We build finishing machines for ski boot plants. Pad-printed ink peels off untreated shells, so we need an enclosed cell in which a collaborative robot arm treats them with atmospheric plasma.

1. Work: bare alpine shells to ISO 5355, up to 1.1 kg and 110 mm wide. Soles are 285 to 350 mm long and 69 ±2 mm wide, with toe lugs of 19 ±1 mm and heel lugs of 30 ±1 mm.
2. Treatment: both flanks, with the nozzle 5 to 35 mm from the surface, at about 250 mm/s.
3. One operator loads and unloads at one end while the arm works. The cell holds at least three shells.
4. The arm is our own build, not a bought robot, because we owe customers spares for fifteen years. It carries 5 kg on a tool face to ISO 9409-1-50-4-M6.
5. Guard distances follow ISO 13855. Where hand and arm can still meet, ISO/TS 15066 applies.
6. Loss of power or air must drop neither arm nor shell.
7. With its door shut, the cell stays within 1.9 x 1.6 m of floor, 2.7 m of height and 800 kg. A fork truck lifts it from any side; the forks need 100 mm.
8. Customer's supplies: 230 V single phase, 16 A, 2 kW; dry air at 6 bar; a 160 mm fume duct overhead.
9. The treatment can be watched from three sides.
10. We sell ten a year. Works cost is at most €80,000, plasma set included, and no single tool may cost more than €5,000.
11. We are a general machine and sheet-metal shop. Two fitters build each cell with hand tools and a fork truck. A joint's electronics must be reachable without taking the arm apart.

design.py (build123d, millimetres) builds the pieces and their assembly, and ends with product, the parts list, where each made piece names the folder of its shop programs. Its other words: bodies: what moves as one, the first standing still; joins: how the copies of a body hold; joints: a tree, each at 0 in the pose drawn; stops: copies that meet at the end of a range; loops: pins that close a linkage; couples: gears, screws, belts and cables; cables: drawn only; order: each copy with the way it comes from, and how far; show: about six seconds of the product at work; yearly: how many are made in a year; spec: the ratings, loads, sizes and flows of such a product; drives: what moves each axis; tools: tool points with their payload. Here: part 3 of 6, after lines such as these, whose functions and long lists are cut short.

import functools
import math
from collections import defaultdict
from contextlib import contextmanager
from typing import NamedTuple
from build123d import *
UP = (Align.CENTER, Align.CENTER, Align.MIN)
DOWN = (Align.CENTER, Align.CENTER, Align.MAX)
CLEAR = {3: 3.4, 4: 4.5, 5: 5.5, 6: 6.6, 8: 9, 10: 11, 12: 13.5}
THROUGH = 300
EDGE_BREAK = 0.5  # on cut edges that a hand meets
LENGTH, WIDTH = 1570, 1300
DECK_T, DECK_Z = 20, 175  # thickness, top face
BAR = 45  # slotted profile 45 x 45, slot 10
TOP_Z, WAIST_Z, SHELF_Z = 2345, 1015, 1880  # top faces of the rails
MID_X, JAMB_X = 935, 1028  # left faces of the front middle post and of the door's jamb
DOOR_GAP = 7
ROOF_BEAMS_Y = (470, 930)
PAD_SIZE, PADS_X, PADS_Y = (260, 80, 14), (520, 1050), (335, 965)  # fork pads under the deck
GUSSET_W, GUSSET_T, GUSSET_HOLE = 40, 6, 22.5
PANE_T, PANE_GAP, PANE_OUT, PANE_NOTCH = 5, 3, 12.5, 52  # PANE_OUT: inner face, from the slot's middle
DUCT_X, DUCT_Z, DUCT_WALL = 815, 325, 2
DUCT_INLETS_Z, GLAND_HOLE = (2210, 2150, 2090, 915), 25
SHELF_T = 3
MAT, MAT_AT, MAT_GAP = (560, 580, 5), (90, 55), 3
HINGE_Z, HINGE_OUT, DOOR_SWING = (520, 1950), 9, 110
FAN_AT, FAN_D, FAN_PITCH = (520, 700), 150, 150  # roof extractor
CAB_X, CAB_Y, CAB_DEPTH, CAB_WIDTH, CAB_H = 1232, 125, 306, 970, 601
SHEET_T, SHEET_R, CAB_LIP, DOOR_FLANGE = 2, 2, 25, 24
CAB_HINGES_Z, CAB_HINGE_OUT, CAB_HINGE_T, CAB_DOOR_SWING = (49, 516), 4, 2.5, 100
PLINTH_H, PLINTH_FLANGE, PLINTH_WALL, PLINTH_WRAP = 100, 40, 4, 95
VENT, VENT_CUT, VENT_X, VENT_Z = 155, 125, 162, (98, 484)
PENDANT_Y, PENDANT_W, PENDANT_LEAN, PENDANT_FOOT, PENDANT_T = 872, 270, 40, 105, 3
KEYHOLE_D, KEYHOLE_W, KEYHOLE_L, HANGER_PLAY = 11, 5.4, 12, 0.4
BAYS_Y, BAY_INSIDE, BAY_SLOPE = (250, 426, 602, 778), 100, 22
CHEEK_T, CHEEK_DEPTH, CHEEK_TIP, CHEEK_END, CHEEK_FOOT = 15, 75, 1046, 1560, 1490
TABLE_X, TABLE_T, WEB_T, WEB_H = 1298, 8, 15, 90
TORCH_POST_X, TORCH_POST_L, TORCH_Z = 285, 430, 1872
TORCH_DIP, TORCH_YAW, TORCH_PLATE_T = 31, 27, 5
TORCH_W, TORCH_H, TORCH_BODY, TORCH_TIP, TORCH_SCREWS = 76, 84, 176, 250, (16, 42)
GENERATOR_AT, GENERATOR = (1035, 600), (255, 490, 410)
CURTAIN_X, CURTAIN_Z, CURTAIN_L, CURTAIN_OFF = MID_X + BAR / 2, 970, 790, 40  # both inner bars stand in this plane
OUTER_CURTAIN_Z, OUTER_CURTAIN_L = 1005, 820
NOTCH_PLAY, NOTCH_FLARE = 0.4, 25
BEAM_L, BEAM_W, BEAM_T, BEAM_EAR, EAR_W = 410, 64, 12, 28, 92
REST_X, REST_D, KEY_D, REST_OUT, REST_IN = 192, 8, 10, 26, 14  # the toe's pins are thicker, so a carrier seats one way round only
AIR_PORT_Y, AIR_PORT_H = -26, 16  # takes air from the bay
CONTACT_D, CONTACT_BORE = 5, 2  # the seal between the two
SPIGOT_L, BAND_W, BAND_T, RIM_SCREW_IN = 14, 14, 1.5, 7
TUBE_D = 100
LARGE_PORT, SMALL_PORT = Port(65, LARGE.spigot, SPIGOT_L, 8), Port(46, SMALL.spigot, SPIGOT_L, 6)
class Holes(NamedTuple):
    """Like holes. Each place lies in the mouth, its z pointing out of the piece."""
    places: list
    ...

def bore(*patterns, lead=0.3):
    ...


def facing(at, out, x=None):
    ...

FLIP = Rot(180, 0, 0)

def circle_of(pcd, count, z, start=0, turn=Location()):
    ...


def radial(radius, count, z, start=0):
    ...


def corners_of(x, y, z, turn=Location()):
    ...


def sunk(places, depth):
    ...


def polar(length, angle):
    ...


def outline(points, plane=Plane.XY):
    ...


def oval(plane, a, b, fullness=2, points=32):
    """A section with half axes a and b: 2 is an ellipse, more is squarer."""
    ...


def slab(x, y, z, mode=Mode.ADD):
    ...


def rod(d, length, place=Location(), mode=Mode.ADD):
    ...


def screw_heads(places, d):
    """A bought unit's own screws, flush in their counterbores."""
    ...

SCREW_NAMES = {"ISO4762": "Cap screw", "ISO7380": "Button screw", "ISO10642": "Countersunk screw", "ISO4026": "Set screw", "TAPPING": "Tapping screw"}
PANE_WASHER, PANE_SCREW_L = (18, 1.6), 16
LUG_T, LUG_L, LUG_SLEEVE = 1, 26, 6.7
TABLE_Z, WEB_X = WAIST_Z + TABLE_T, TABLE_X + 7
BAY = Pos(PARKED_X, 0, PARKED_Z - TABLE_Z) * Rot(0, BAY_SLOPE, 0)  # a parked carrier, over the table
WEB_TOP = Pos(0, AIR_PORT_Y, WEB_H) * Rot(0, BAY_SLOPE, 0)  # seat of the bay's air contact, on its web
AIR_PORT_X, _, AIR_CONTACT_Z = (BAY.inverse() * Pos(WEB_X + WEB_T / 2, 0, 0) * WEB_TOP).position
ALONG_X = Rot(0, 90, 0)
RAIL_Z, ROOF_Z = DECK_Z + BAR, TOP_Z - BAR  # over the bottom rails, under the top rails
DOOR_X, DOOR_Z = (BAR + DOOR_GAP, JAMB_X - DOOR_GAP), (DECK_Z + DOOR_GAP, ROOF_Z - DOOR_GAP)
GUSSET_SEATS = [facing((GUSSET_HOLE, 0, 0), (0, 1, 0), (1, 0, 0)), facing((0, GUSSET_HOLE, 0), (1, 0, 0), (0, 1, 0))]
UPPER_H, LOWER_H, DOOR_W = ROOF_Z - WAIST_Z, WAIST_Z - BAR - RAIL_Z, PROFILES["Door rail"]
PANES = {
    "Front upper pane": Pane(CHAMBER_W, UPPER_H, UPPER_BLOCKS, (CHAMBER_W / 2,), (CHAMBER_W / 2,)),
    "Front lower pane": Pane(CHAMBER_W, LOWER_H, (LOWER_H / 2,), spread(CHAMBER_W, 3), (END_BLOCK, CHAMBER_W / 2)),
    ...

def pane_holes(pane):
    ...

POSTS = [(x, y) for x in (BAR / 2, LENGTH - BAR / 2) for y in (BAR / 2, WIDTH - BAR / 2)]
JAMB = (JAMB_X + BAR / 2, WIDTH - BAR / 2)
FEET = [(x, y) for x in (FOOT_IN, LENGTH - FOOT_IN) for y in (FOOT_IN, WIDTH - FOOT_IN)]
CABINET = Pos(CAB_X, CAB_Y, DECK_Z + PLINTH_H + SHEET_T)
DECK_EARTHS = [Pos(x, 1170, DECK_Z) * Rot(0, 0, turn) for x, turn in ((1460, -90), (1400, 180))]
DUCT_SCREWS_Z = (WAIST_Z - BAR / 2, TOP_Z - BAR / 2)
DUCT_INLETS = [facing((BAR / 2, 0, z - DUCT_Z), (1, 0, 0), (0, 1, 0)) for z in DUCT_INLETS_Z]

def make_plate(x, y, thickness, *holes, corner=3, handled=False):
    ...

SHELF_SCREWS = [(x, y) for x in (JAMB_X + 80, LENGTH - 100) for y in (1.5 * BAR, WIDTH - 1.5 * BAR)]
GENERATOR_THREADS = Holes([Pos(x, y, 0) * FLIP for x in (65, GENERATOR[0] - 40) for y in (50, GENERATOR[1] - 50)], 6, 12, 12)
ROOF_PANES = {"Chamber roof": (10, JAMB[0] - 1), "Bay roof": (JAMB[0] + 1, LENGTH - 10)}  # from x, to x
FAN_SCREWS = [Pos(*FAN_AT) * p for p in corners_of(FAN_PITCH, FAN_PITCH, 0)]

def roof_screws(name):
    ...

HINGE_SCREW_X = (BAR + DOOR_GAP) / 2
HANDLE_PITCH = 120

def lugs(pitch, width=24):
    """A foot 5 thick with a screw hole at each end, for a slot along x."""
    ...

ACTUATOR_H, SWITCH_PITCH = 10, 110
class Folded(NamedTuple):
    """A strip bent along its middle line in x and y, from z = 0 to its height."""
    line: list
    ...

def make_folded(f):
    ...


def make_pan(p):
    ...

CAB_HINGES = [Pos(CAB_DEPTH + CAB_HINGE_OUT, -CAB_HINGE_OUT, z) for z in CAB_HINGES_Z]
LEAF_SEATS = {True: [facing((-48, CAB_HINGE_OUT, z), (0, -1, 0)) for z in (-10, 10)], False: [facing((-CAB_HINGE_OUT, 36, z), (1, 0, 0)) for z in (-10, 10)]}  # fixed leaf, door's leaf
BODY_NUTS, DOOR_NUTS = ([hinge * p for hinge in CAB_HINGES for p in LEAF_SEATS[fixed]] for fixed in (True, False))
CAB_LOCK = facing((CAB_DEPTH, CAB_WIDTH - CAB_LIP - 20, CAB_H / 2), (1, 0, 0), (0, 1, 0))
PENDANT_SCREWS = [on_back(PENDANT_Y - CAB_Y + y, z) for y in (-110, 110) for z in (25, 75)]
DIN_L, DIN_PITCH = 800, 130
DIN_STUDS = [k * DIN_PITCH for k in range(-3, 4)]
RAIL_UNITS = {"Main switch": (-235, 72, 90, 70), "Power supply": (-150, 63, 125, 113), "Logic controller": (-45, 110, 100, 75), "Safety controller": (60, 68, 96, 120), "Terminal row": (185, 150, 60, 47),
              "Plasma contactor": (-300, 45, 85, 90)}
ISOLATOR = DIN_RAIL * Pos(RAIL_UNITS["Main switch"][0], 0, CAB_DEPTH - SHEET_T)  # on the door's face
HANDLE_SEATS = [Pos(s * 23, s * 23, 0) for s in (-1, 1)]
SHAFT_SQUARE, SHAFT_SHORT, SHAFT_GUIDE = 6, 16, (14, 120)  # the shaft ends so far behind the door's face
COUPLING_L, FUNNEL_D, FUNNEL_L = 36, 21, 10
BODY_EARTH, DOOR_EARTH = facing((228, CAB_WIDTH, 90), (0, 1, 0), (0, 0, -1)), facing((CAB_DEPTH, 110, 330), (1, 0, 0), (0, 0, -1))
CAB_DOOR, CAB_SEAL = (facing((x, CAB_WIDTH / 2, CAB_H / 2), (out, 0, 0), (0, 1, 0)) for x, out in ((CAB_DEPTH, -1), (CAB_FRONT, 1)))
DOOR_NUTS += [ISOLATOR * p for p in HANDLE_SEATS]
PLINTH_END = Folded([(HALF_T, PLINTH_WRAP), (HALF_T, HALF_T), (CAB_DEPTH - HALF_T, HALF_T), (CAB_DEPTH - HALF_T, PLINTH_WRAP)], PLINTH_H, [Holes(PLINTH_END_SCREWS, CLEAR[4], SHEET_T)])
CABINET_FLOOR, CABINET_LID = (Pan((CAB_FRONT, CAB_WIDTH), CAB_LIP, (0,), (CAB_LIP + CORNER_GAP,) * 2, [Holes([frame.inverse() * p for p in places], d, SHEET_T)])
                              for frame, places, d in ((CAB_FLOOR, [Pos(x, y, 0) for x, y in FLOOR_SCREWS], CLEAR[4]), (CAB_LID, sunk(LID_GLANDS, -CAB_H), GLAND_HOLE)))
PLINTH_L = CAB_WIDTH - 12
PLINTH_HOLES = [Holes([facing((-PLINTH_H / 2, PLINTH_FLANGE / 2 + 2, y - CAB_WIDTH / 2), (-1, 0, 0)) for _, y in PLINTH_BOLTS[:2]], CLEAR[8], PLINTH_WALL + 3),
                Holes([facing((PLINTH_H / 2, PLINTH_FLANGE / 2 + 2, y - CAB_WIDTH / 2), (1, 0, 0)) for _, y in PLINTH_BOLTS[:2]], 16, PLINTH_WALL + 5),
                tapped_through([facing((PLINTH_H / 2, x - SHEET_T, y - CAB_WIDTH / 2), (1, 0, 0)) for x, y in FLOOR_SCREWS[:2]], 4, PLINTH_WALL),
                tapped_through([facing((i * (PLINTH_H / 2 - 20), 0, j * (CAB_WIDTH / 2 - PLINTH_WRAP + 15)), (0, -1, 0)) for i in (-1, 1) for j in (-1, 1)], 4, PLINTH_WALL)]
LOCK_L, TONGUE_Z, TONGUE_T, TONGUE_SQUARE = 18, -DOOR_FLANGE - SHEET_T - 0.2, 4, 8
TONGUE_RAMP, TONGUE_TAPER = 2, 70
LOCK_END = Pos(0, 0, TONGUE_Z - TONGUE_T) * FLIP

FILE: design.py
def make_lock_tongue():
    """Lies along x, behind the body's lip. The ramp round its edge draws the door into the seal."""
    half = TONGUE_SQUARE / 2 + 0.05
    with BuildPart() as tongue:
        with BuildSketch(Plane.XY.offset(TONGUE_Z - TONGUE_RAMP)) as blade:
            SlotCenterPoint((13, 0), (0, 0), 18)
        extrude(amount=TONGUE_RAMP - TONGUE_T)
        extrude(blade.sketch, TONGUE_RAMP, taper=TONGUE_TAPER)
        rod(16, TONGUE_T, Pos(0, 0, TONGUE_Z - TONGUE_T))
        slab((-half, half), (-half, half), (TONGUE_Z - TONGUE_T, TONGUE_Z), Mode.SUBTRACT)
    return tongue.part


def make_plinth_end():
    sheet = make_folded(PLINTH_END)
    with BuildPart() as end:
        add(sheet)
        rims = end.faces().filter_by(Plane.XY).edges()
        tips = end.faces().sort_by(Axis.Y)[-2:].edges().filter_by(Axis.Z)
        chamfer(rims + tips, EDGE_BREAK)
    return end.part


def make_cabinet_lid():
    return make_pan(CABINET_LID)


def make_cabinet_floor():
    return make_pan(CABINET_FLOOR)


def make_plinth_channel():
    with BuildPart() as channel:
        with BuildSketch():
            Rectangle(PLINTH_H, PLINTH_FLANGE, align=(Align.CENTER, Align.MIN))
            with Locations((0, PLINTH_WALL)):
                Rectangle(PLINTH_H - 2 * PLINTH_WALL, PLINTH_FLANGE, align=(Align.CENTER, Align.MIN), mode=Mode.SUBTRACT)
        extrude(amount=PLINTH_L / 2, both=True)
        bore(*PLINTH_HOLES)
    return channel.part


# The pendant's bracket: x up the cabinet's wall, y away from it.
PENDANT_BEND = Pos(PENDANT_FOOT, PENDANT_T / 2, PENDANT_W / 2) * Rot(0, 0, PENDANT_LEAN)
PENDANT_SEAT = PENDANT_BEND * Pos(100, PENDANT_T / 2, 0) * Rot(-90, 0, 0)
PENDANT_BACK_SCREWS, HANGER_NECK = corners_of(75, 75, 0, FLIP), 5  # VESA 75
PENDANT_BRACKET = Folded([(0, PENDANT_T / 2), tuple(PENDANT_BEND.position)[:2], tuple((PENDANT_BEND * Pos(166, 0, 0)).position)[:2]], PENDANT_W,
                         [Holes([facing((p.position.Z, PENDANT_T, PENDANT_W / 2 + p.position.Y - PENDANT_Y + CAB_Y), (0, 1, 0)) for p in PENDANT_SCREWS], CLEAR[4], PENDANT_T)],
                         t=PENDANT_T, radius=PENDANT_T, keyholes=[PENDANT_SEAT * p for p in corners_of(75, 75, 0, Pos((KEYHOLE_W - HANGER_NECK) / 2, 0))])


def make_hanger_stud():
    with BuildPart() as stud:
        rod(4, 8, Pos(0, 0, -8))
        rod(HANGER_NECK, PENDANT_T + HANGER_PLAY)
        rod(KEYHOLE_D - 1, 2, Pos(0, 0, PENDANT_T + HANGER_PLAY))
    return stud.part


def make_pendant_bracket():
    return make_folded(PENDANT_BRACKET)


def make_pendant():
    with BuildPart() as pendant:
        with BuildSketch():
            with Locations((8, 0)):
                RectangleRounded(190, 264, 22)
        extrude(amount=30)
        fillet(pendant.faces().sort_by(Axis.Z)[-1].edges(), 6)
        slab((-66, 56), (-105, 105), (29, 31), Mode.SUBTRACT)  # screen
        bore(Holes(PENDANT_BACK_SCREWS, 4, 9, 9))
    return pendant.part


def make_pendant_switch():
    with BuildPart() as switch:
        with BuildSketch(Plane.YZ.offset(103)):
            with Locations((20, 13)):
                SlotOverall(110, 20)
        extrude(amount=12)
    return switch.part


def make_filter_vent():
    """The lower one blows in and the upper one out. Without its clips"""
    with BuildPart() as vent:
        with BuildSketch():
            RectangleRounded(VENT, VENT, 5)
        extrude(amount=8)
        slab((-VENT_CUT / 2, VENT_CUT / 2), (-VENT_CUT / 2, VENT_CUT / 2), (-40, 0))
        with Locations((0, -8, 3)):
            with GridLocations(0, 10, 1, 12):  # louvres
                Box(122, 5, 5, align=UP, mode=Mode.SUBTRACT)
        slab((-22, 22), (57, 71), (6, 8), Mode.SUBTRACT)
    return vent.part


def make_cable_gland():
    """Without its clips and the split insert that grips its cables"""
    with BuildPart() as gland:
        with BuildSketch():
            RegularPolygon(14.5, 6, major_radius=False)
        extrude(amount=7)
        rod(GLAND_HOLE, 32, Pos(0, 0, -10))
        Hole(7.5, THROUGH)
    return gland.part


def make_din_rail():
    """EN 60715, 35 x 7.5."""
    with BuildPart() as rail:
        half = [(13.5, 0), (13.5, 6.5), (17.5, 6.5), (17.5, 7.5), (12.5, 7.5), (12.5, 1)]
        extrude(outline([*half, *((-y, z) for y, z in reversed(half))], Plane.YZ), DIN_L / 2, both=True)
        bore(Holes([Pos(x, 0, 1) for x in DIN_STUDS], CLEAR[4], 1))
    return rail.part


def make_rail_unit(name):
    """Without the catch that clips it on the rail"""
    _, w, h, d = RAIL_UNITS[name]
    with BuildPart() as unit:
        slab((-w / 2, w / 2), (-h / 2, h / 2), (4, 4 + d))
        slab((-w / 2, w / 2), (-17.5, 17.5), (4, 7.5), Mode.SUBTRACT)
        for side in (-1, 1):  # terminal ledges
            slab((-w / 2, w / 2), sorted((side * h / 2, side * (h / 2 - 14))), (0.7 * d, 4 + d), Mode.SUBTRACT)
    return unit.part


def make_isolator_shaft():
    """With the guide that carries it off the switch's front."""
    half, start = SHAFT_SQUARE / 2, 4 + RAIL_UNITS["Main switch"][3]
    with BuildPart() as shaft:
        slab((-half, half), (-half, half), (start, CAB_DEPTH - SHEET_T - SHAFT_SHORT))
        chamfer(shaft.faces().sort_by(Axis.Z)[-1].edges(), 1.5)
        rod(*SHAFT_GUIDE, Pos(0, 0, start))
    return shaft.part


def make_isolator_handle():
    """Works the main switch from outside. Its funnel finds a shaft that is 7 off, and the door may give 12 before the shaft bottoms."""
    with BuildPart() as handle:
        with BuildSketch():
            RectangleRounded(64, 64, 6)
        extrude(amount=4)
        rod(44, 10)
        with BuildSketch():
            SlotOverall(56, 13, rotation=90)
        extrude(amount=26)
        rod(22, COUPLING_L, Pos(0, 0, -COUPLING_L))
        slab((-5.5, 5.5), (-SHAFT_SQUARE / 2 - 0.2, SHAFT_SQUARE / 2 + 0.2), (-COUPLING_L, -4), Mode.SUBTRACT)
        with Locations((0, 0, -COUPLING_L)):
            Cone(FUNNEL_D / 2, SHAFT_SQUARE / 2, FUNNEL_L, align=UP, mode=Mode.SUBTRACT)
        bore(Holes(sunk(HANDLE_SEATS, -4), CLEAR[5], 4))
    return handle.part


def make_arm_controller():
    with BuildPart() as case:
        Box(210, 450, 265, align=UP)
        fillet(case.edges().filter_by(Axis.Y), 6)
    return case.part


def wall_plate(length, width):
    slab((-length / 2, length / 2), (-width / 2, width / 2), (0, 3))
    bore(Holes([Pos(0, y, 3) for y in (-50, 50)], CLEAR[4], 3))


GAUGE_THREAD = Holes([Pos(5, 18, 56)], 10, 9, 9)
FILTER_AXIS, SHUT_OFF_AXIS = (Pos(0, y, 32) * ALONG_X for y in (18, -24))
AIR_INLET, AIR_INLET_L = facing((16, -64, 30), (-1, 0, 0.6)), 24


def make_air_set():
    """x up, z out of the wall."""
    with BuildPart() as unit:
        wall_plate(40, 116)
        slab((-24, 30), (-42, 42), (3, 56))
        slab((-24, 30), (-7, -6), (55, 56), Mode.SUBTRACT)  # seams between the modules, and under their lids
        slab((20, 21), (-42, 42), (55, 56), Mode.SUBTRACT)
        bowl = [(0, -24), (0, -136), (2.5, -136), (2.5, -128), (6, -126), (8, -116), (16, -114), (20, -106), (20, -46), (22, -44), (22, -24)]  # with its drain
        add(FILTER_AXIS * revolve(outline(bowl, Plane.XZ), Axis.Z, mode=Mode.PRIVATE))
        with Locations(*(FILTER_AXIS * p for p in radial(20, 6, -76))):  # windows in its guard
            Box(44, 7, 2.5, align=DOWN, mode=Mode.SUBTRACT)
        for axis, d, low, high in ((FILTER_AXIS, 30, 62, 104), (SHUT_OFF_AXIS, 26, 44, 75)):  # fluted knobs on their bonnets
            rod(d + 6, low - 30, axis * Pos(0, 0, 30))
            rod(d, high - low, axis * Pos(0, 0, low))
            for flute in circle_of(d + 2, 8, low + 8):
                rod(5, high - low, axis * flute, Mode.SUBTRACT)
        inlet = Pos(AIR_INLET.position) * Rot(-90, 0, 0)  # elbow
        rod(13, 29, inlet * Pos(0, 0, -7))
        rod(19, 6, inlet * Pos(0, 0, 16))
        rod(12, AIR_INLET_L, AIR_INLET)
        bore(GAUGE_THREAD)
    return unit.part


def make_air_gauge():
    with BuildPart() as gauge:
        rod(10, 8, Pos(0, 0, -8))
        rod(14, 8)
        rod(44, 18, Pos(0, 0, 8))
        rod(39, 2, Pos(0, 0, 24), Mode.SUBTRACT)
    return gauge.part


def make_valve_island():
    with BuildPart() as island:
        wall_plate(120, 116)
        slab((-70, 60), (-42, 42), (3, 28))
        with Locations((0, 0, 28)):
            with GridLocations(0, 20, 1, 4):
                Box(130, 17, 24, align=UP)
    return island.part


# ======== Bays ========

CHEEK_SCREWS_X, WEB_SCREWS_Y = (WEB_X + WEB_T / 2, CHEEK_FOOT + 30), (-30, 30)
CHEEK_THREADS = Holes([facing((x, 0, CHEEK_T / 2), (0, -1, 0)) for x in CHEEK_SCREWS_X], 6, 17, 14)
WEB_THREADS = [Holes([Pos(0, y, 0) * FLIP for y in WEB_SCREWS_Y], 6, 17, 14), Holes([WEB_TOP], 5, 9, 7.5)]
HOSE_HOLES = [(TABLE_X + 130, y + AIR_PORT_Y) for y in BAYS_Y]
TABLE_SCREWS = [(x, y) for x in (TABLE_X + BAR / 2, LENGTH - BAR / 2) for y in (140, WIDTH - 120)]

BAY_SCREWS = [(x, y + j * (BAY_INSIDE + CHEEK_T) / 2) for y in BAYS_Y for j in (-1, 1) for x in CHEEK_SCREWS_X] + [(WEB_X + WEB_T / 2, y + v) for y in BAYS_Y for v in WEB_SCREWS_Y]
TABLE_HOLES = [Holes([Pos(x, y, TABLE_T) for x, y in TABLE_SCREWS + HOSE_HOLES], CLEAR[6], TABLE_T), Holes([Pos(x, y, 0) * FLIP for x, y in BAY_SCREWS], CLEAR[6], TABLE_T + 2, sink=13.8)]


def make_bay_cheek():
    """Drawn in its own plane: x as in the cell, y up from the table."""
    edge, slope = (BAY * Pos(0, 0, BEAM_T / 2 + 12)).position, math.tan(math.radians(BAY_SLOPE))

    def top(x, down=0):
        return x, edge.Z - (x - edge.X) * slope - down

    inside = [top(x, CHEEK_DEPTH) for x in (WEB_X, WEB_X + WEB_T, CHEEK_FOOT)]
    with BuildPart() as cheek:
        with BuildSketch() as side:
            add(outline([top(CHEEK_TIP), top(CHEEK_TIP, CHEEK_DEPTH), inside[0], (WEB_X, 0), (WEB_X + WEB_T, 0), *inside[1:], (CHEEK_FOOT, 0), (CHEEK_END, 0), top(CHEEK_END)]))
            fillet([side.vertices().sort_by_distance(Vector(p))[0] for p in inside], 4)
            for x, d in ((-REST_X, REST_D), (REST_X, KEY_D)):  # flared notches for the carrier's pins
                pin, half = (BAY * Pos(x, 0, BEAM_T / 2)).position, (d + NOTCH_PLAY) / 2
                mouth = half + 20 * math.tan(math.radians(NOTCH_FLARE))
                with Locations(Pos(pin.X, pin.Z + NOTCH_PLAY / 2)):
                    Circle(half, mode=Mode.SUBTRACT)
                    Polygon((half, 0), (half, 3), (mouth, 23), (-mouth, 23), (-half, 3), (-half, 0), align=None, mode=Mode.SUBTRACT)
        extrude(amount=CHEEK_T)
        bore(CHEEK_THREADS)
    return cheek.part


def make_bay_web():
    with BuildPart() as web:
        Box(WEB_T, BAY_INSIDE, WEB_H + WEB_T, align=UP)
        split(bisect_by=Plane(WEB_TOP), keep=Keep.BOTTOM)
        bore(*WEB_THREADS)
    return web.part


def make_air_contact():
    """A carrier's weight presses its sprung seal, drawn as pressed. It holds that carrier's jaws open for loading.

    At 2.5 bar the seal's face lifts with 5 N at most, and the two springs with 4; an empty carrier tips at 18. Each cylinder then pulls 43 N against its spring's 12
    """
    high = -AIR_CONTACT_Z - AIR_PORT_H
    with BuildPart() as contact:
        with BuildSketch():
            RegularPolygon(6, 6, major_radius=False)
        extrude(amount=16)
        rod(5, 6, Pos(0, 0, -6))
        rod(7, 14, Pos(0, 0, 10) * ALONG_X)  # hose fitting
        rod(9, high - 3)
        rod(CONTACT_D, high)
        rod(CONTACT_BORE, 10, Pos(0, 0, high - 10), Mode.SUBTRACT)
    return contact.part


VALVES_PITCH, BAY_VALVES_X = 110, (-30, -10, 10, 30)


def make_bay_valves():
    """x along the rail, y down."""
    with BuildPart() as block:
        lugs(VALVES_PITCH)
        slab((-42, 42), (-12, 70), (0, 22))
        for x in BAY_VALVES_X:
            slab((x - 8, x + 8), (-8, 66), (22, 42))
            rod(9, 12, Pos(x, 52, 42))
        rod(20, 24, facing((-28, 70, 11), (0, 1, 0)))  # knob of the regulator at its inlet
    return block.part


def make_bay_table():
    return make_plate((TABLE_X, LENGTH), (BAR + 3, WIDTH - BAR - 3), TABLE_T, *TABLE_HOLES, handled=True)


TRAY_FOOT, TRAY_GRIP, TRAY_PITCH = 10, 6, 126


def make_tray():
    """Stands out from the rear waist rail: z from the rail's face."""
    with BuildPart() as tray:
        slab((-78, 78), (-20, 20), (0, TRAY_FOOT))
        slab((-50, 50), (0, 20), (TRAY_FOOT, 150))
        fillet(tray.edges().filter_by(Axis.Y).group_by(Axis.Z)[-1], 20)
        rod(36, 30, facing((-20, -5, 105), (0, 1, 0)), Mode.SUBTRACT)
        bore(Holes([Pos(s * TRAY_PITCH / 2, 0, TRAY_FOOT) for s in (-1, 1)], CLEAR[6], TRAY_FOOT, seat=(PANE_WASHER[0] + 1, TRAY_FOOT - TRAY_GRIP)))
    return tray.part


def make_tray_cup():
    with BuildPart() as cup:
        revolve(outline([(0, -62), (17.5, -62), (17.5, 0), (26, 0), (26, 6), (15, 6), (15, -59), (0, -59)], Plane.XZ), Axis.Z)
    return cup.part


def make_barcode_reader():
    with BuildPart() as reader:
        loft([oval(Plane.XY.offset(z), a, b, 3) for z, a, b in ((0, 52, 44), (30, 49, 42), (55, 42, 37))])
        loft([oval(Plane.YZ.offset(x).shift_origin((x, 0, z)), b, a, 2.6) for x, z, a, b in ((-26, 62, 20, 18), (0, 64, 26, 24), (50, 58, 24, 26), (105, 44, 14, 16))])
    return reader.part


# ======== Torch, generator and guards ========

TORCH_BEND = Pos(BAR + 10, -42, 0) * Rot(0, 0, -TORCH_YAW)
TORCH_BRACKET_H, TORCH_RISE = 80, 34
TORCH_SEAT = TORCH_BEND * Pos(10, -TORCH_PLATE_T / 2 - TORCH_W / 2, TORCH_RISE) * Rot(0, TORCH_DIP, 0)  # the torch points along x
TORCH_THREADS = Holes([facing((x, TORCH_W / 2, 0), (0, 1, 0)) for x in TORCH_SCREWS], 6, 14, 14)
TORCH_POST_SCREWS = [facing((BAR / 2, 0, z), (0, -1, 0), (0, 0, 1)) for z in (TORCH_BRACKET_H - 36, TORCH_BRACKET_H - 12)]
TORCH_BRACKET = Folded([(0, -TORCH_PLATE_T / 2), (TORCH_BEND.position.X, -TORCH_PLATE_T / 2), tuple(TORCH_BEND.position)[:2], tuple((TORCH_BEND * Pos(58, 0, 0)).position)[:2]], TORCH_BRACKET_H,
                       [Holes(sunk(TORCH_POST_SCREWS, -TORCH_PLATE_T) + [TORCH_SEAT * p for p in sunk(TORCH_THREADS.places, -TORCH_PLATE_T)], CLEAR[6], TORCH_PLATE_T)], t=TORCH_PLATE_T, radius=6)


def make_torch_bracket():
    return make_folded(TORCH_BRACKET)


def make_torch():
    half = TORCH_BODY / 2
    with BuildPart() as torch:
        for x, length, less, corner in ((-half, 44, 0, 11), (-half, TORCH_BODY, 4, 16), (45 - half, TORCH_BODY - 66, 0, 16), (half - 20, 20, 2, 11)):  # three blocks, with seams between
            with BuildSketch(Plane.YZ.offset(x)) as ring:
                Rectangle(TORCH_W - less, TORCH_H - less)
                chamfer(ring.vertices(), corner)
            extrude(amount=length)
        revolve(outline([(half, 0), (half, 28), (half + 10, 28), (half + 14, 22), (half + 24, 22), (half + 26, 18), (TORCH_TIP - 44, 18), (TORCH_TIP - 38, 15), (TORCH_TIP - 38, 0)]), Axis.X)
        gland = facing((-half, 0, 12), (-1, 0, 0))  # the conduit's, with its nut and ribs
        rod(32, 36, gland)
        with BuildSketch(Plane(gland)):
            RegularPolygon(19, 6, major_radius=False)
        extrude(amount=10)
        for z in (15, 22, 29):
            rod(36, 4, gland * Pos(0, 0, z))
        screw_heads([facing((35 - half, -TORCH_W / 2, z), (0, -1, 0)) for z in (-22, 22)], 6)
        screw_heads([facing((half - 10, i * (TORCH_W - 13) / 2, j * (TORCH_H - 13) / 2), (0, i, j)) for i in (-1, 1) for j in (-1, 1)], 8)
        bore(TORCH_THREADS, Holes([facing((-half, i * 26, j * 30), (-1, 0, 0)) for i in (-1, 1) for j in (-1, 1)], 6, 2))
    return torch.part


def make_torch_nozzle():
    with BuildPart() as nozzle:
        revolve(outline([(TORCH_TIP - 38, 1.5), (TORCH_TIP - 38, 15), (TORCH_TIP - 12, 15), (TORCH_TIP - 8, 18), (TORCH_TIP - 2, 18), (TORCH_TIP, 15), (TORCH_TIP, 1.5)]), Axis.X)
    return nozzle.part


def make_generator():
    depth, length, high = GENERATOR
    with BuildPart() as case:
        extrude(outline([(0, 0), (length, 0), (length, high - 125), (length - 68, high), (0, high)], Plane.YZ), depth)
        with Locations(Plane.YZ.shift_origin((0, length / 2, 195))):
            with GridLocations(100, 13, 4, 19):  # vents
                Box(46, 6, 3, align=UP, mode=Mode.SUBTRACT)
        with BuildSketch(Plane.YZ):  # seam round the side panel
            add(outline([(24, 28), (length - 12, 28), (length - 12, high - 128), (length - 75, high - 12), (24, high - 12)]))
            add(outline([(27, 31), (length - 15, 31), (length - 15, high - 129), (length - 77, high - 15), (27, high - 15)]), mode=Mode.SUBTRACT)
        extrude(amount=1.5, mode=Mode.SUBTRACT)
        screw_heads([facing((0, y, z), (-1, 0, 0)) for y, z in ((12, 14), (12, 195), (12, high - 26), (length - 95, high - 26), (length - 28, 195), (length - 28, 14))], 8)
        with Locations(facing((135, 0, 140), (0, -1, 0), (1, 0, 0))):  # vent beside the plug
            with GridLocations(9, 16, 3, 3):
                Box(4, 12, 3, align=DOWN, mode=Mode.SUBTRACT)
        slab((0, 8), (190, 300), (345, 385), Mode.SUBTRACT)  # grip
        for x, z, d, out in ((45, 345, 22, 20), (45, 262, 22, 26), (55, 40, 18, 16), (215, 260, 20, 24), (215, 330, 20, 24)):  # sockets
            rod(d, out, facing((x, 0, z), (0, -1, 0)))
        bore(GENERATOR_THREADS)
    return case.part


def make_generator_plug():
    with BuildPart() as plug:
        revolve(outline([(0, 0), (36, 0), (36, 14), (31, 18), (29, 42), (24, 46), (0, 46)], Plane.XZ), Axis.Z)
        screw_heads(circle_of(38, 3, 46), 5)
    return plug.part


def make_torch_regulator():
    with BuildPart() as unit:
        slab((-24, 24), (-25, 25), (0, 46))
        rod(36, 80, facing((0, -25, 25), (0, -1, 0)))
    return unit.part


def make_curtain_bar(length):
    """x along the bar, z away from the post."""
    with BuildPart() as bar:
        slab((36, length - 36), (-18, 18), (CURTAIN_OFF - 20, CURTAIN_OFF + 20))
        chamfer(bar.edges().filter_by(Axis.X), 5)
        slab((36, length - 36), (-9, 9), (CURTAIN_OFF + 18, CURTAIN_OFF + 20), Mode.SUBTRACT)  # window
        for y in (-18, 16):  # grooves for its brackets
            slab((36, length - 36), (y, y + 2), (CURTAIN_OFF - 10, CURTAIN_OFF - 4), Mode.SUBTRACT)
    return bar.part


def make_curtain_steady():
    """Slides in the bar's grooves and bears on the post."""
    with BuildPart() as steady:
        slab((0, 38), (-21, 21), (0, CURTAIN_OFF - 4))
        slab((0, 38), (-18, 18), (CURTAIN_OFF - 20, CURTAIN_OFF - 10), Mode.SUBTRACT)
        slab((0, 38), (-16, 16), (CURTAIN_OFF - 10, CURTAIN_OFF - 4), Mode.SUBTRACT)
    return steady.part


def make_curtain_cap():
    with BuildPart() as cap:
        slab((0, 36), (-18, 18), (CURTAIN_OFF - 20, CURTAIN_OFF + 20))
        chamfer(cap.edges().filter_by(Axis.X), 5)
        slab((12, 36), (-13, 13), (0, CURTAIN_OFF - 20))
        slab((-20, 12), (-13, 13), (0, 5))
        bore(Holes([Pos(-10, 0, 5)], CLEAR[6], 5))
    return cap.part


# Holds the rear inner bar in line with the front one: x from the jamb's slot toward the bar, y away from the jamb
STAY_T, STAY_H, STAY_STEP, STAY_REACH = 3, 38, 12, JAMB[0] - CURTAIN_X
STAY_SCREWS, STAY_SEAT = [facing((0, 0, STAY_H / 2 + z), (0, 1, 0), (0, 0, 1)) for z in (-10, 10)], facing((STAY_REACH, STAY_STEP + STAY_T, STAY_H / 2), (0, 1, 0), (0, 0, 1))
CURTAIN_BRACKET = Folded([(-15, STAY_T / 2), (20, STAY_T / 2), (50, STAY_STEP + STAY_T / 2), (STAY_REACH + 15, STAY_STEP + STAY_T / 2)], STAY_H,
                     [Holes([*sunk(STAY_SCREWS, -STAY_T), STAY_SEAT], CLEAR[6], STAY_T)], t=STAY_T, radius=STAY_T)


def make_curtain_bracket():
    return make_folded(CURTAIN_BRACKET)


def make_outer_curtain_cap():
    """Its foot is a block that reaches back to the post's outer face."""
    with BuildPart() as cap:
        slab((0, 36), (-18, 18), (CURTAIN_OFF - 20, CURTAIN_OFF + 20))
        chamfer(cap.edges().filter_by(Axis.X), 5)
        slab((4, 32), (-18, 18), (-BAR + 10, CURTAIN_OFF - 15))
        bore(Holes([facing((18, 18, -BAR / 2), (0, 1, 0))], CLEAR[6], 36))
    return cap.part


def make_touch_screen():
    """x up, z away from the post."""
    with BuildPart() as screen:
        slab((-145, 145), (62, 90), (-35, 105))
        fillet(screen.edges().filter_by(Axis.Y), 12)
        slab((-130, 130), (89, 90), (-22, 92), Mode.SUBTRACT)
        slab((-45, 45), (-18, 62), (30, 75))  # arm
        slab((-45, 45), (-18, 18), (0, 30))
        lugs(120)
    return screen.part


VISION_PITCH = 96
VISION_PAN, VISION_TILT = 120, 25  # its head looks at the shell in front of the nozzle


def make_vision_sensor():
    with BuildPart() as sensor:
        lugs(VISION_PITCH)
        slab((-15, 15), (-15, 15), (5, 26))
        with Locations(Pos(0, 0, 48) * Rot(0, 0, VISION_PAN) * Rot(0, VISION_TILT, 0)):
            Box(62, 44, 40)
            rod(28, 16, Pos(0, 0, 20))
    return sensor.part


LAMP_L = 620


def make_lamp():
    with BuildPart() as lamp:
        lugs(LAMP_L + 24)
        rod(26, LAMP_L, Pos(-LAMP_L / 2, 0, 15) * ALONG_X)
    return lamp.part


BUNDLE_D, ARM_CABLE_D = 16, 11
STRAPS = {"Tube strap": (TUBE_D, 20, 68), "Elbow strap": (2 * LARGE_PORT.radius, BAND_W, 80), "Bundle tie": (ARM_CABLE_D, 20, (ARM_CABLE_D + BUNDLE_D) / 2)}  # link, width, the bundle's place along x


def make_strap(name):
    """Round a link, or the arm's cable, and the bundle beside it."""
    d, width, out = STRAPS[name]
    angle = math.degrees(math.acos((d - BUNDLE_D) / 2 / out))
    with BuildPart() as strap:
        for grow, mode in ((1.5, Mode.ADD), (0, Mode.SUBTRACT)):
            link, bundle = d / 2 + grow, BUNDLE_D / 2 + grow
            a, b = ([Vector(x + polar(r, turn)[0], polar(r, turn)[1]) for turn in turns] for x, r, turns in ((0, link, (angle, 180, -angle)), (out, bundle, (-angle, 0, angle))))
            with BuildSketch():
                with BuildLine():
                    ThreePointArc(*a)
                    Line(a[-1], b[0])
                    ThreePointArc(*b)
                    Line(b[-1], a[0])
                make_face()
            extrude(amount=width, dir=(0, 0, 1), mode=mode)
    return strap.part


def make_conduit_clip():
    with BuildPart() as clip:
        slab((-16, 10), (-9, 9), (0, 5))
        rod(37, 14, Pos(-16, 0, 22) * Pos(-7, 0, 0) * ALONG_X)
        rod(29, 14, Pos(-16, 0, 22) * Pos(-7, 0, 0) * ALONG_X, Mode.SUBTRACT)
        bore(Holes([Pos(0, 0, 5)], CLEAR[6], 5))
    return clip.part


# ======== Where each copy stands, and how it gets there ========

PLACES, BODY_OF, JOINS, JOINTS, LOOPS, COUPLES, DRIVES, STOPS, CABLES, ORDER = defaultdict(list), defaultdict(list), [], [], [], [], [], [], [], []
SCREWS, OPEN = {}, [ORDER]
X, Y, Z = (1, 0, 0), (0, 1, 0), (0, 0, 1)


def point(place, *at):
    return [round(v, 3) for v in (place * Pos(*at)).position] if at else [round(v, 3) for v in place.position]


def way(place, direction=Z):
    return [round(v, 6) + 0 for v in (place * Pos(*direction)).position - place.position]


def back(direction):
    return tuple(-v for v in direction)


def copy(piece, place, body):
    PLACES[piece].append(place)
    BODY_OF[body].append(f"{piece}-{len(PLACES[piece])}")
    return BODY_OF[body][-1]


def step(names, direction, travel, **more):
    OPEN[-1].append({"put": list(names), "from": direction, "travel": travel, **more})


def put(piece, place, body="cell", comes=Z, travel=60):
    """One copy, which comes in along its own direction."""
    name = copy(piece, place, body)
    step([name], way(place, comes), travel)
    return name


def put_round(piece, place, *moves, body="cell"):
    """One copy that comes in round a corner; the moves, in the cell's frame, lead from its place outward."""
    name = copy(piece, place, body)
    OPEN[-1].append({"put": [name], "path": list(moves)})
    return name


def put_all(piece, places, body="cell", comes=Z, travel=60):
    by_way = defaultdict(list)
    for place in places:
        by_way[tuple(way(place, comes))].append(copy(piece, place, body))
    for direction, names in by_way.items():
        step(names, list(direction), travel)
    return [name for names in by_way.values() for name in names]


def put_unit(parts, place, comes=Z, travel=60):
    """The parts of one bought unit: (piece, body) or (piece, body, place on the unit)."""
    names = [copy(piece, place * at[0] if at else place, body) for piece, body, *at in parts]
    step(names, way(place, comes), travel)
    return names


def screw(standard, d, length, places, body="cell", clear=2):
    size = f"{'' if standard == 'TAPPING' else 'M'}{d}x{length}"
    piece = f"{SCREW_NAMES[standard]} {size}"
    SCREWS[piece] = (standard, d, length, f"{standard} {size}")
    return put_all(piece, places, body, Z, length + clear)


def pane_screws(places, body="cell", clear=2):
    put_all("Pane screw", places, body, Z, PANE_SCREW_L + clear)


def join(a, b, how):
    JOINS.append([a, b, how])


@contextmanager
def aside(name, direction, travel):
    """What is built on the bench, and then brought in as one."""
    OPEN.append([])
    yield
    steps = OPEN.pop()
    OPEN[-1].append({"group": name, "steps": steps})
    step([f"@{name}"], direction, travel)


@contextmanager
def round_corner(*moves):
    """What is put here comes in by these further moves, which lead outward."""
    first = len(OPEN[-1])
    yield
    for straight in OPEN[-1][first:]:
        travel = straight.pop("travel")
        straight["path"] = [tuple(Vector(straight.pop("from")) * travel), *moves]


@contextmanager
def in_slots(seats, d, grip, body="cell", clear=30, pane=False):
    """Hammer nuts go into the slots under the seats, then the piece, then its screws."""
    for seat in seats:
        step([copy(f"Hammer nut M{d}", seat, body)], way(seat), 14, turn={"at": point(seat), "axis": way(seat), "angle": 90})
    yield
    if pane:
        pane_screws(sunk(seats, -grip), body)
    else:
        screw("ISO7380", d, next(n for n in (12, 16, 20, 25, 45) if n - grip >= 8), sunk(seats, -grip), body, clear)


@contextmanager
def on_studs(seats, grip, sheet, piece="Clinch stud"):
    """Flush studs are pressed in from behind the sheet, then come the piece and its nuts."""
    for stud in put_all(piece, sunk(seats, SHEET_T), comes=back(Z), travel=12):
        join(stud, sheet, "press")
    yield
    put_all("Nut M4", sunk(seats, -grip), travel=10)


def earth_stud(place, outer_lug, *onward, body="cell"):
    """A screw through the sheet, which is left bare here, with a lug under its nut."""
    inside = place * Pos(0, 0, -SHEET_T) * Rot(0, 180, 0)
    if outer_lug:
        put("Earth lug", place, body, travel=10)
    screw("ISO7380", 6, 12, sunk([place], -LUG_T * outer_lug), body)
    for piece, height in (("Earth lug", 0), ("Nut M6", LUG_T)):
        put_round(piece, inside * Pos(0, 0, height), way(inside, (0, 0, 60)), *onward, body=body)
    return inside


def glands(places, wall):
    for gland in put_all("Cable gland", places, travel=15):
        join(gland, wall, "clamp")


def clips(places, bar):
    for clip in put_all("Cable clip", places, travel=10):
        join(clip, bar, "clamp")


def lugged(piece, place, pitch, body="cell"):
    with in_slots([place * Pos(s * pitch / 2, 0, 0) for s in (-1, 1)], 6, 5, body, 100):
        return put(piece, place, body)


def cable(d, finish, *through):
    """Points are (body, frame, point in it), and the cable's direction in that frame where it is fixed."""
    CABLES.append({"d": d, "finish": finish, "through": [[body, point(place, *at), *([way(place, along[0])] if along else [])] for body, place, at, *along in through]})


def lying(d, finish, *points):
    cable(d, finish, *(("cell", Location(), p) for p in points))


# ---- Frame ----

def along_x(x, y, top):
    return facing((x, y, top - BAR / 2), X, Y)


def along_y(x, y, top):
    return facing((x, y, top - BAR / 2), Y, Z)


def gusset(place, body="cell"):
    with in_slots([place * p for p in GUSSET_SEATS], 8, GUSSET_T, body):
        put("Gusset", place, body, (1, 1, 0), 30)


def gusset_at(at, first, second):
    gusset(facing(at, Vector(first).cross(Vector(second)), first))


def opening(place, w, h, corners=(0, 1, 2, 3), body="cell"):
    for k in corners:
        gusset(place * Pos(*[(0, 0), (w, 0), (w, h), (0, h)][k]) * Rot(0, 0, 90 * k), body)


def glaze(name, place, bars, body="cell"):
    """bars: the profiles to the left, right, bottom and top of the opening."""
    pane = PANES[name]
    for x, y, (u, v) in pane.blocks():
        block = put("Pane block", place * facing((x, y, 0), (u, v, 0), (-v, u, 0)), body, Z, 10)
        join(block, bars[[(1, 0), (-1, 0), (0, 1), (0, -1)].index((u, v))], "clamp")
    sheet = put(name, place * Pos(0, 0, PANE_OUT), body, Z, 30)
    pane_screws([place * Pos(0, 0, PANE_OUT) * p for p in pane_holes(pane).places], body, 60)
    return sheet


FRONT_Y, REAR_Y, LEFT_X, RIGHT_X = BAR / 2, WIDTH - BAR / 2, BAR / 2, LENGTH - BAR / 2
GLAZING = []
POST_CLIPS = [facing((LENGTH - BAR, FRONT_Y, z), back(X), back(Z)) for z in (780, 520, 410)]
JAMB_CLIPS = [facing((JAMB[0], WIDTH - BAR, z), back(Y), back(Z)) for z in (1650, 1350, 1060)]
ROOF_CLIPS = [facing((JAMB_X, y, TOP_Z - BAR / 2), back(X), back(Y)) for y in (800, 620, 350, 180)]
FRONT_CLIPS, REAR_CLIPS = ([facing((x, y, WAIST_Z - BAR), back(Z), X) for x in (1120, 1240)] for y in (FRONT_Y, REAR_Y))
TABLE_CLIPS = [facing((TABLE_X + BAR / 2, y, WAIST_Z - BAR), back(Z), along) for y, along in ((160, Y), (WIDTH - 160, back(Y)), (900, back(Y)))]
END_WALL = facing((RIGHT_X, WIDTH - BAR, DECK_Z), back(X), back(Y))  # glazed from inside
END_GLANDS = [END_WALL * Pos(x, y, PANE_OUT) * FLIP for x, y in PANES["End lower pane"].glands]


def wall(name, at, outward, bars, corners=None):
    place = facing(at, outward, Vector(Z).cross(Vector(outward)))
    opening(place, PANES[name].w, PANES[name].h, PANES[name].notched if corners is None else corners)
    GLAZING.append((name, place, bars))


def build_frame():
    deck = put("Deck", Location())
    for x, y in FEET:
        with aside(f"foot at {x} {y}", back(Z), 30):
            put_unit([("Levelling foot", "cell"), ("Foot stem", "cell")], Pos(x, y, 0) * Rot(0, 0, 55))
            put("Lock nut M16", Pos(x, y, DECK_Z - DECK_T - 8), travel=40)
    inset = PAD_SIZE[1] / 2 + 2
    pads = [Pos(x, y, 0) for x in PADS_X for y in (inset, WIDTH - inset)] + [Pos(x, y, 0) * Rot(0, 0, 90) for y in PADS_Y for x in (inset, LENGTH - inset)]
    for pad in put_all("Fork pad", [Pos(0, 0, DECK_Z - DECK_T - PAD_SIZE[2]) * p for p in pads], comes=back(Z), travel=20):
        join(pad, deck, "glue")
    front_left, rear_left, front_right, rear_right = put_all("Corner post", [Pos(x, y, DECK_Z) for x, y in POSTS])
    jamb = put("Door jamb", Pos(*JAMB, DECK_Z))
    screw("ISO4762", 12, 45, [Pos(x, y, DECK_Z - DECK_T) * FLIP for x, y in (*POSTS, JAMB)])

    front, left, rear = back(Y), back(X), Y
    low = put("Long rail", along_x(BAR, FRONT_Y, RAIL_Z), comes=back(X))
    middle = put("Middle post", Pos(MID_X + BAR / 2, FRONT_Y, RAIL_Z), comes=front)
    high = put("Long rail", along_x(BAR, FRONT_Y, TOP_Z), comes=Y)
    waist = put("Chamber rail", along_x(BAR, FRONT_Y, WAIST_Z), comes=back(X))
    clips(FRONT_CLIPS, put("Bay rail", along_x(MID_X + BAR, FRONT_Y, WAIST_Z), comes=back(X)))
    wall("Front lower pane", (BAR, FRONT_Y, RAIL_Z), front, (front_left, middle, low, waist))
    wall("Front upper pane", (BAR, FRONT_Y, WAIST_Z), front, (front_left, middle, waist, high))
    wall("Bay lower pane", (MID_X + BAR, FRONT_Y, RAIL_Z), front, (middle, front_right))
    wall("Bay upper pane", (MID_X + BAR, FRONT_Y, WAIST_Z), front, (middle, front_right))
    low, waist, high = put_all("Cross rail", [along_y(LEFT_X, BAR, z) for z in (RAIL_Z, WAIST_Z, TOP_Z)], comes=back(Y))
    wall("Side lower pane", (LEFT_X, WIDTH - BAR, RAIL_Z), left, (rear_left, front_left, low, waist))
    wall("Side upper pane", (LEFT_X, WIDTH - BAR, WAIST_Z), left, (rear_left, front_left, waist, high))
    put("Long rail", along_x(BAR, REAR_Y, TOP_Z), comes=Y)
    clips(REAR_CLIPS, put_all("Rear rail", [along_x(JAMB_X + BAR, REAR_Y, z) for z in (RAIL_Z, WAIST_Z)], comes=X)[1])
    wall("Rear lower pane", (LENGTH - BAR, REAR_Y, RAIL_Z), rear, (rear_right, jamb))
    wall("Rear upper pane", (LENGTH - BAR, REAR_Y, WAIST_Z), rear, (rear_right, jamb))
    end_rail, _ = put_all("Cross rail", [along_y(RIGHT_X, BAR, z) for z in (WAIST_Z, TOP_Z)], comes=Y)
    wall("End pane", (RIGHT_X, BAR, SHELF_Z + SHELF_T), X, (front_right, rear_right))
    gusset_at((BAR, WIDTH - BAR, TOP_Z - BAR / 2), X, back(Y))
    table_rail, roof_rail = put_all("Cross rail", [along_y(TABLE_X + BAR / 2, BAR, WAIST_Z), along_y(JAMB[0], BAR, TOP_Z)], comes=X)
    for y, inward in ((BAR, Y), (WIDTH - BAR, back(Y))):
        gusset_at((RIGHT_X, y, WAIST_Z - BAR), inward, back(Z))
        gusset_at((TABLE_X, y, WAIST_Z - BAR / 2), inward, left)
        gusset_at((JAMB_X, y, TOP_Z - BAR / 2), inward, left)
    put_all("Roof beam", [along_x(BAR, y + BAR / 2, TOP_Z) for y in ROOF_BEAMS_Y], comes=Y)
    for y in ROOF_BEAMS_Y:
        gusset_at((BAR, y, TOP_Z - BAR / 2), X, front)
        gusset_at((JAMB_X, y, TOP_Z - BAR / 2), left, front)
    for places, bar in ((POST_CLIPS, front_right), (JAMB_CLIPS, jamb), (ROOF_CLIPS, roof_rail), (TABLE_CLIPS, table_rail)):
        clips(places, bar)
    return deck, (rear_right, front_right, deck, end_rail)


def build_shelf():
    under = SHELF_Z - BAR
    put_all("Shelf side rail", [along_x(MID_X, y, SHELF_Z) for y in (1.5 * BAR, WIDTH - 1.5 * BAR)], comes=Y)
    for x, y, inward in ((MID_X + BAR / 2, BAR, Y), (RIGHT_X, BAR, Y), (JAMB[0], WIDTH - BAR, back(Y)), (RIGHT_X, WIDTH - BAR, back(Y))):
        side = facing((x, y, under), Vector(inward).cross(Vector(back(Z))), inward)
        with in_slots([side * GUSSET_SEATS[0] * Rot(0, 0, 90), side * GUSSET_SEATS[1]], 8, GUSSET_T):  # the rail's slot runs across the gusset
            put("Gusset", side, comes=(1, 1, 0), travel=30)
    put_all("Shelf cross rail", [along_y(x, 2 * BAR, SHELF_Z) for x in (JAMB[0], LENGTH - 40)], comes=X)
    for y, inward in ((2 * BAR, Y), (WIDTH - 2 * BAR, back(Y))):
        gusset_at((JAMB_X + BAR, y, SHELF_Z - BAR / 2), inward, X)
        gusset_at((LENGTH - 40 - BAR / 2, y, SHELF_Z - BAR / 2), inward, back(X))
    with in_slots([Pos(x, y, SHELF_Z) for x, y in SHELF_SCREWS], 6, SHELF_T):
        put("Shelf", Pos(0, 0, SHELF_Z))
    lugged("Lamp", facing((LENGTH - 40, WIDTH / 2, under), back(Z), Y), LAMP_L + 24)
    put_unit([("Plasma generator", "cell"), ("Generator plug", "cell", facing((60, 0, 115), back(Y))), ("Torch air regulator", "cell", facing((130, 0, 335), back(Y), X))],
                    Pos(*GENERATOR_AT, SHELF_Z + SHELF_T), X, 560)
    screw("ISO7380", 6, 12, [Pos(*GENERATOR_AT, SHELF_Z) * p for p in GENERATOR_THREADS.places], clear=70)


TORCH_MOUNT = Pos(TORCH_POST_X, ROOF_BEAMS_Y[1], TORCH_Z - TORCH_RISE)
TORCH = TORCH_MOUNT * TORCH_SEAT
CLIPS = [facing((x, ROOF_BEAMS_Y[0] + BAR / 2, ROOF_Z), back(Z), X) for x in (330, 520)]
VISION = facing((690, ROOF_BEAMS_Y[1] + BAR / 2, ROOF_Z), back(Z), X)


def build_torch():
    put("Torch post", Pos(TORCH_POST_X + BAR / 2, ROOF_BEAMS_Y[1] + BAR / 2, ROOF_Z - TORCH_POST_L), comes=back(Z))
    gusset_at((TORCH_POST_X + BAR, ROOF_BEAMS_Y[1] + BAR / 2, ROOF_Z), X, back(Z))
    gusset_at((TORCH_POST_X, ROOF_BEAMS_Y[1] + BAR / 2, ROOF_Z), back(X), back(Z))
    with in_slots([TORCH_MOUNT * p for p in TORCH_POST_SCREWS], 6, TORCH_PLATE_T):
        put("Torch bracket", TORCH_MOUNT, comes=back(Y))
    put_unit([("Plasma torch", "cell"), ("Torch nozzle", "cell")], TORCH, back(Y))
    screw("ISO7380", 6, 16, [TORCH * p for p in sunk(TORCH_THREADS.places, -TORCH_PLATE_T)], clear=10)
    for clip in CLIPS:
        with in_slots([clip], 6, 5):
            put("Conduit clip", clip)
    lugged("Vision sensor", VISION, VISION_PITCH)


DOOR_AXIS = Pos(BAR + DOOR_GAP / 2, WIDTH + HINGE_OUT, 0)
CURTAINS = [facing((CURTAIN_X, y, CURTAIN_Z), inward, Z) for y, inward in ((BAR, Y), (WIDTH - BAR - STAY_STEP - STAY_T, back(Y)))]
OUTER_CURTAINS = [facing((LENGTH + 18, y, OUTER_CURTAIN_Z), inward, Z) for y, inward in ((BAR, Y), (WIDTH - BAR, back(Y)))]
DUCT = Pos(DUCT_X + BAR / 2, 1.5 * BAR, DUCT_Z)
SCREEN = facing((RIGHT_X, WIDTH, 1595), Y, Z)
DOOR_SWITCH = facing((JAMB[0], WIDTH - BAR, 2060), back(Y), Z)
STOP_BOXES = [facing((JAMB[0], WIDTH, 1120), Y, Z), facing((LENGTH, 960, WAIST_Z - BAR / 2), X, Y)]  # at the door and at the operator's hand
FRAME_EARTH = facing((1300, WIDTH - BAR, DECK_Z + BAR / 2), back(Y), X)


def build_door():
    def leaf(z):
        return facing((DOOR_X[1] - BAR, REAR_Y, z), Y, back(X))

    with aside("door", Y, 80):
        hinged, free = put_all("Door stile", [Pos(x, REAR_Y, DOOR_Z[0]) for x in (DOOR_X[0] + BAR / 2, DOOR_X[1] - BAR / 2)], "door")
        low, waist, high = put_all("Door rail", [along_x(DOOR_X[0] + BAR, REAR_Y, z) for z in (DOOR_Z[0] + BAR, WAIST_Z, DOOR_Z[1])], "door", X)
        for name, z, bars in (("Door lower pane", DOOR_Z[0] + BAR, (low, waist)), ("Door upper pane", WAIST_Z, (waist, high))):
            opening(leaf(z), DOOR_W, PANES[name].h, PANES[name].notched, "door")
            glaze(name, leaf(z), (free, hinged, *bars), "door")
        lugged("Door handle", facing((DOOR_X[1] - BAR / 2, WIDTH, 1230), Y, Z), HANDLE_PITCH, "door")
        actuator = lugged("Door actuator", DOOR_SWITCH * Pos(0, BAR + DOOR_GAP, 0), SWITCH_PITCH, "door")
    for z in HINGE_Z:
        place = DOOR_AXIS * Pos(0, 0, z)
        seats = [place * facing((s * HINGE_SCREW_X, -HINGE_OUT, 0), Y, Z) for s in (-1, 1)]
        with in_slots(seats[:1], 6, 6), in_slots(seats[1:], 6, 6, "door"):
            leaves = put_unit([("Hinge fixed leaf", "cell"), ("Hinge door leaf", "door")], place, Y)
    JOINTS.append({"name": "door", "type": "hinge", "on": "cell", "moves": "door", "at": point(DOOR_AXIS, 0, 0, HINGE_Z[0]), "axis": Z, "range": [0, DOOR_SWING], "holds_by": "hand"})
    STOPS.extend([{"joint": "door", "at": 0, "between": [actuator, "Door switch-1"]}, {"joint": "door", "at": DOOR_SWING, "between": [hinged, leaves[0]]}])


def build_guards(deck):
    for i, j in ((0, 1), (1, 1), (1, 0)):
        join(put("Safety mat", Pos(MAT_AT[0] + (i + 0.5) * MAT[0], MAT_AT[1] + (j + 0.5) * MAT[1], DECK_Z), travel=20), deck, "rests")
    join(put("Pedestal mat", Pos(MAT_AT[0] + MAT[0] / 2, MAT_AT[1] + MAT[1] / 2, DECK_Z), travel=20), deck, "rests")
    with in_slots([facing((DUCT_X + BAR / 2, BAR, z), Y, X) for z in DUCT_SCREWS_Z], 6, DUCT_WALL, clear=60):
        duct = put("Cable duct", DUCT, comes=Y)
    glands([DUCT * p for p in DUCT_INLETS], duct)
    lugged("Door switch", DOOR_SWITCH, SWITCH_PITCH)
    for place in STOP_BOXES:
        with in_slots([place * Pos(s * 45, 0, 0) for s in (-1, 1)], 6, 5):
            put_unit([("Stop box", "cell"), ("Stop button", "cell", Pos(0, 0, 54))], place)
    with in_slots([FRAME_EARTH], 6, LUG_T):
        put("Earth lug", FRAME_EARTH, travel=10)
    put_all("Earth lug", DECK_EARTHS, travel=10)
    screw("ISO7380", 6, 12, sunk(DECK_EARTHS, -LUG_T))
    tray = facing((1160, WIDTH - BAR, WAIST_Z - BAR / 2), back(Y), X)
    with in_slots([tray * Pos(s * TRAY_PITCH / 2, 0, 0) for s in (-1, 1)], 6, TRAY_GRIP, pane=True):
        holder = put("Tool tray", tray)
    join(holder, put("Tray cup", tray * facing((-20, 20, 105), Y), travel=70), "rests")


def build_curtains():
    far = Pos(CURTAIN_L, 0, 0) * Rot(0, 0, 180)
    bar = [("Inner light curtain", "cell"), ("Inner curtain cap", "cell"), ("Inner curtain cap", "cell", far)]
    front_feet, rear_feet = ([place * end * Pos(-10, 0, 0) for end in (Location(), far)] for place in CURTAINS)
    with in_slots(front_feet, 6, 5), round_corner((-120, 0, 0)):
        put_unit([*bar, ("Curtain steady", "cell", Pos(CURTAIN_L - 82, 0, 0))], CURTAINS[0], travel=80)
    for foot, inward in zip(rear_feet, (150, -150)):
        bracket = Pos(JAMB[0], WIDTH - BAR, foot.position.Z - STAY_H / 2) * Rot(0, 0, 180)
        with round_corner((0, -20, 0), (-100, 0, 0), (0, 0, inward)), in_slots([bracket * p for p in STAY_SCREWS], 6, STAY_T, clear=10):
            put("Curtain bracket", bracket, comes=Y, travel=10)
    put_unit(bar, CURTAINS[1], way(CURTAINS[1].inverse(), back(X)), 120)
    screw("ISO7380", 6, 16, sunk(rear_feet, -5), clear=30)
    put_all("Nut M6", [foot * FLIP for foot in sunk(rear_feet, STAY_T)], travel=15)
    far = Pos(OUTER_CURTAIN_L, 0, 0) * Rot(0, 0, 180)
    for place, y in zip(OUTER_CURTAINS, (FRONT_Y, REAR_Y)):
        with in_slots([facing((LENGTH, y, place.position.Z + z), X, Z) for z in (18, OUTER_CURTAIN_L - 18)], 6, 36):
            put_unit([("Outer light curtain", "cell"), ("Outer curtain cap", "cell"), ("Outer curtain cap", "cell", far)], place, way(place.inverse(), X))


def close_frame():
    for name, place, bars in GLAZING:
        glaze(name, place, bars)
    with in_slots([Pos(x, y, TOP_Z) for name in ROOF_PANES for x, y in roof_screws(name)], 6, PANE_T, pane=True):
        put("Bay roof", Pos(0, 0, TOP_Z))
        with aside("roof", Z, 30):
            put("Chamber roof", Pos(0, 0, TOP_Z))
            put("Extractor", Pos(*FAN_AT, TOP_Z + PANE_T))
            pane_screws([Pos(0, 0, TOP_Z) * p * FLIP for p in FAN_SCREWS])


# ---- Cabinet ----

PENDANT_MOUNT = CABINET * facing((0, PENDANT_Y - CAB_Y + PENDANT_W / 2, 0), back(Y), Z)

PENDANT = PENDANT_MOUNT * PENDANT_SEAT * Pos(0, 0, HANGER_PLAY)
CONTROLLER = CABINET * Pos(CAB_DEPTH / 2, 660, 0)
INNER_EARTHS = []


def hang_cabinet_door(seal):
    """The lock's tongue holds the door's edge in the seal."""
    on, key, lock = "cabinet door", "cabinet lock", CABINET * CAB_LOCK
    with aside("cabinet front", X, 60):
        door = put("Cabinet door", CABINET * CAB_DOOR, on, back(Z))
        for nut in put_all("Clinch nut", [CABINET * p * FLIP for p in sunk(DOOR_NUTS, SHEET_T)], on, Z, 30):
            join(nut, door, "press")
        barrel, spindle = put_unit([("Cabinet lock", on), ("Lock spindle", key)], lock)
        put("Lock nut M22", lock * Pos(0, 0, -SHEET_T) * FLIP, on, Z, 35)
        put("Lock tongue", lock, key, back(Z), 10)
        screw("ISO7380", 5, 8, [lock * LOCK_END], key)
        INNER_EARTHS.append(earth_stud(CABINET * DOOR_EARTH, False, body=on))
    OPEN[-1][-1] = {"put": ["@cabinet front"], "path": [(0, -20, 0), (60, 0, 0)]}  # its tongue goes behind the lip
    for hinge in CAB_HINGES:
        leaves = put_unit([("Cabinet hinge fixed leaf", "cell"), ("Cabinet hinge door leaf", on)], CABINET * hinge, (1, -1, 0), 60)
        for fixed, seats in LEAF_SEATS.items():
            screw("ISO7380", 5, 8, [CABINET * hinge * p for p in sunk(seats, -CAB_HINGE_T)], "cell" if fixed else on)
    put("Isolator handle", CABINET * ISOLATOR, on, travel=COUPLING_L + 5)
    screw("ISO7380", 5, 8, [CABINET * ISOLATOR * p for p in sunk(HANDLE_SEATS, -4)], on, 25)
    JOINTS.extend([{"name": on, "type": "hinge", "on": "cell", "moves": on, "at": point(CABINET * CAB_HINGES[0]), "axis": back(Z), "range": [0, CAB_DOOR_SWING], "after": {key: 90}, "holds_by": "hand"},
                   {"name": key, "type": "hinge", "on": on, "moves": key, "at": point(lock), "axis": X, "range": [0, 90], "holds_by": [barrel, spindle]}])
    STOPS.extend([{"joint": on, "at": 0, "between": [door, seal]}, {"joint": on, "at": CAB_DOOR_SWING, "between": [door, leaves[0]]}])
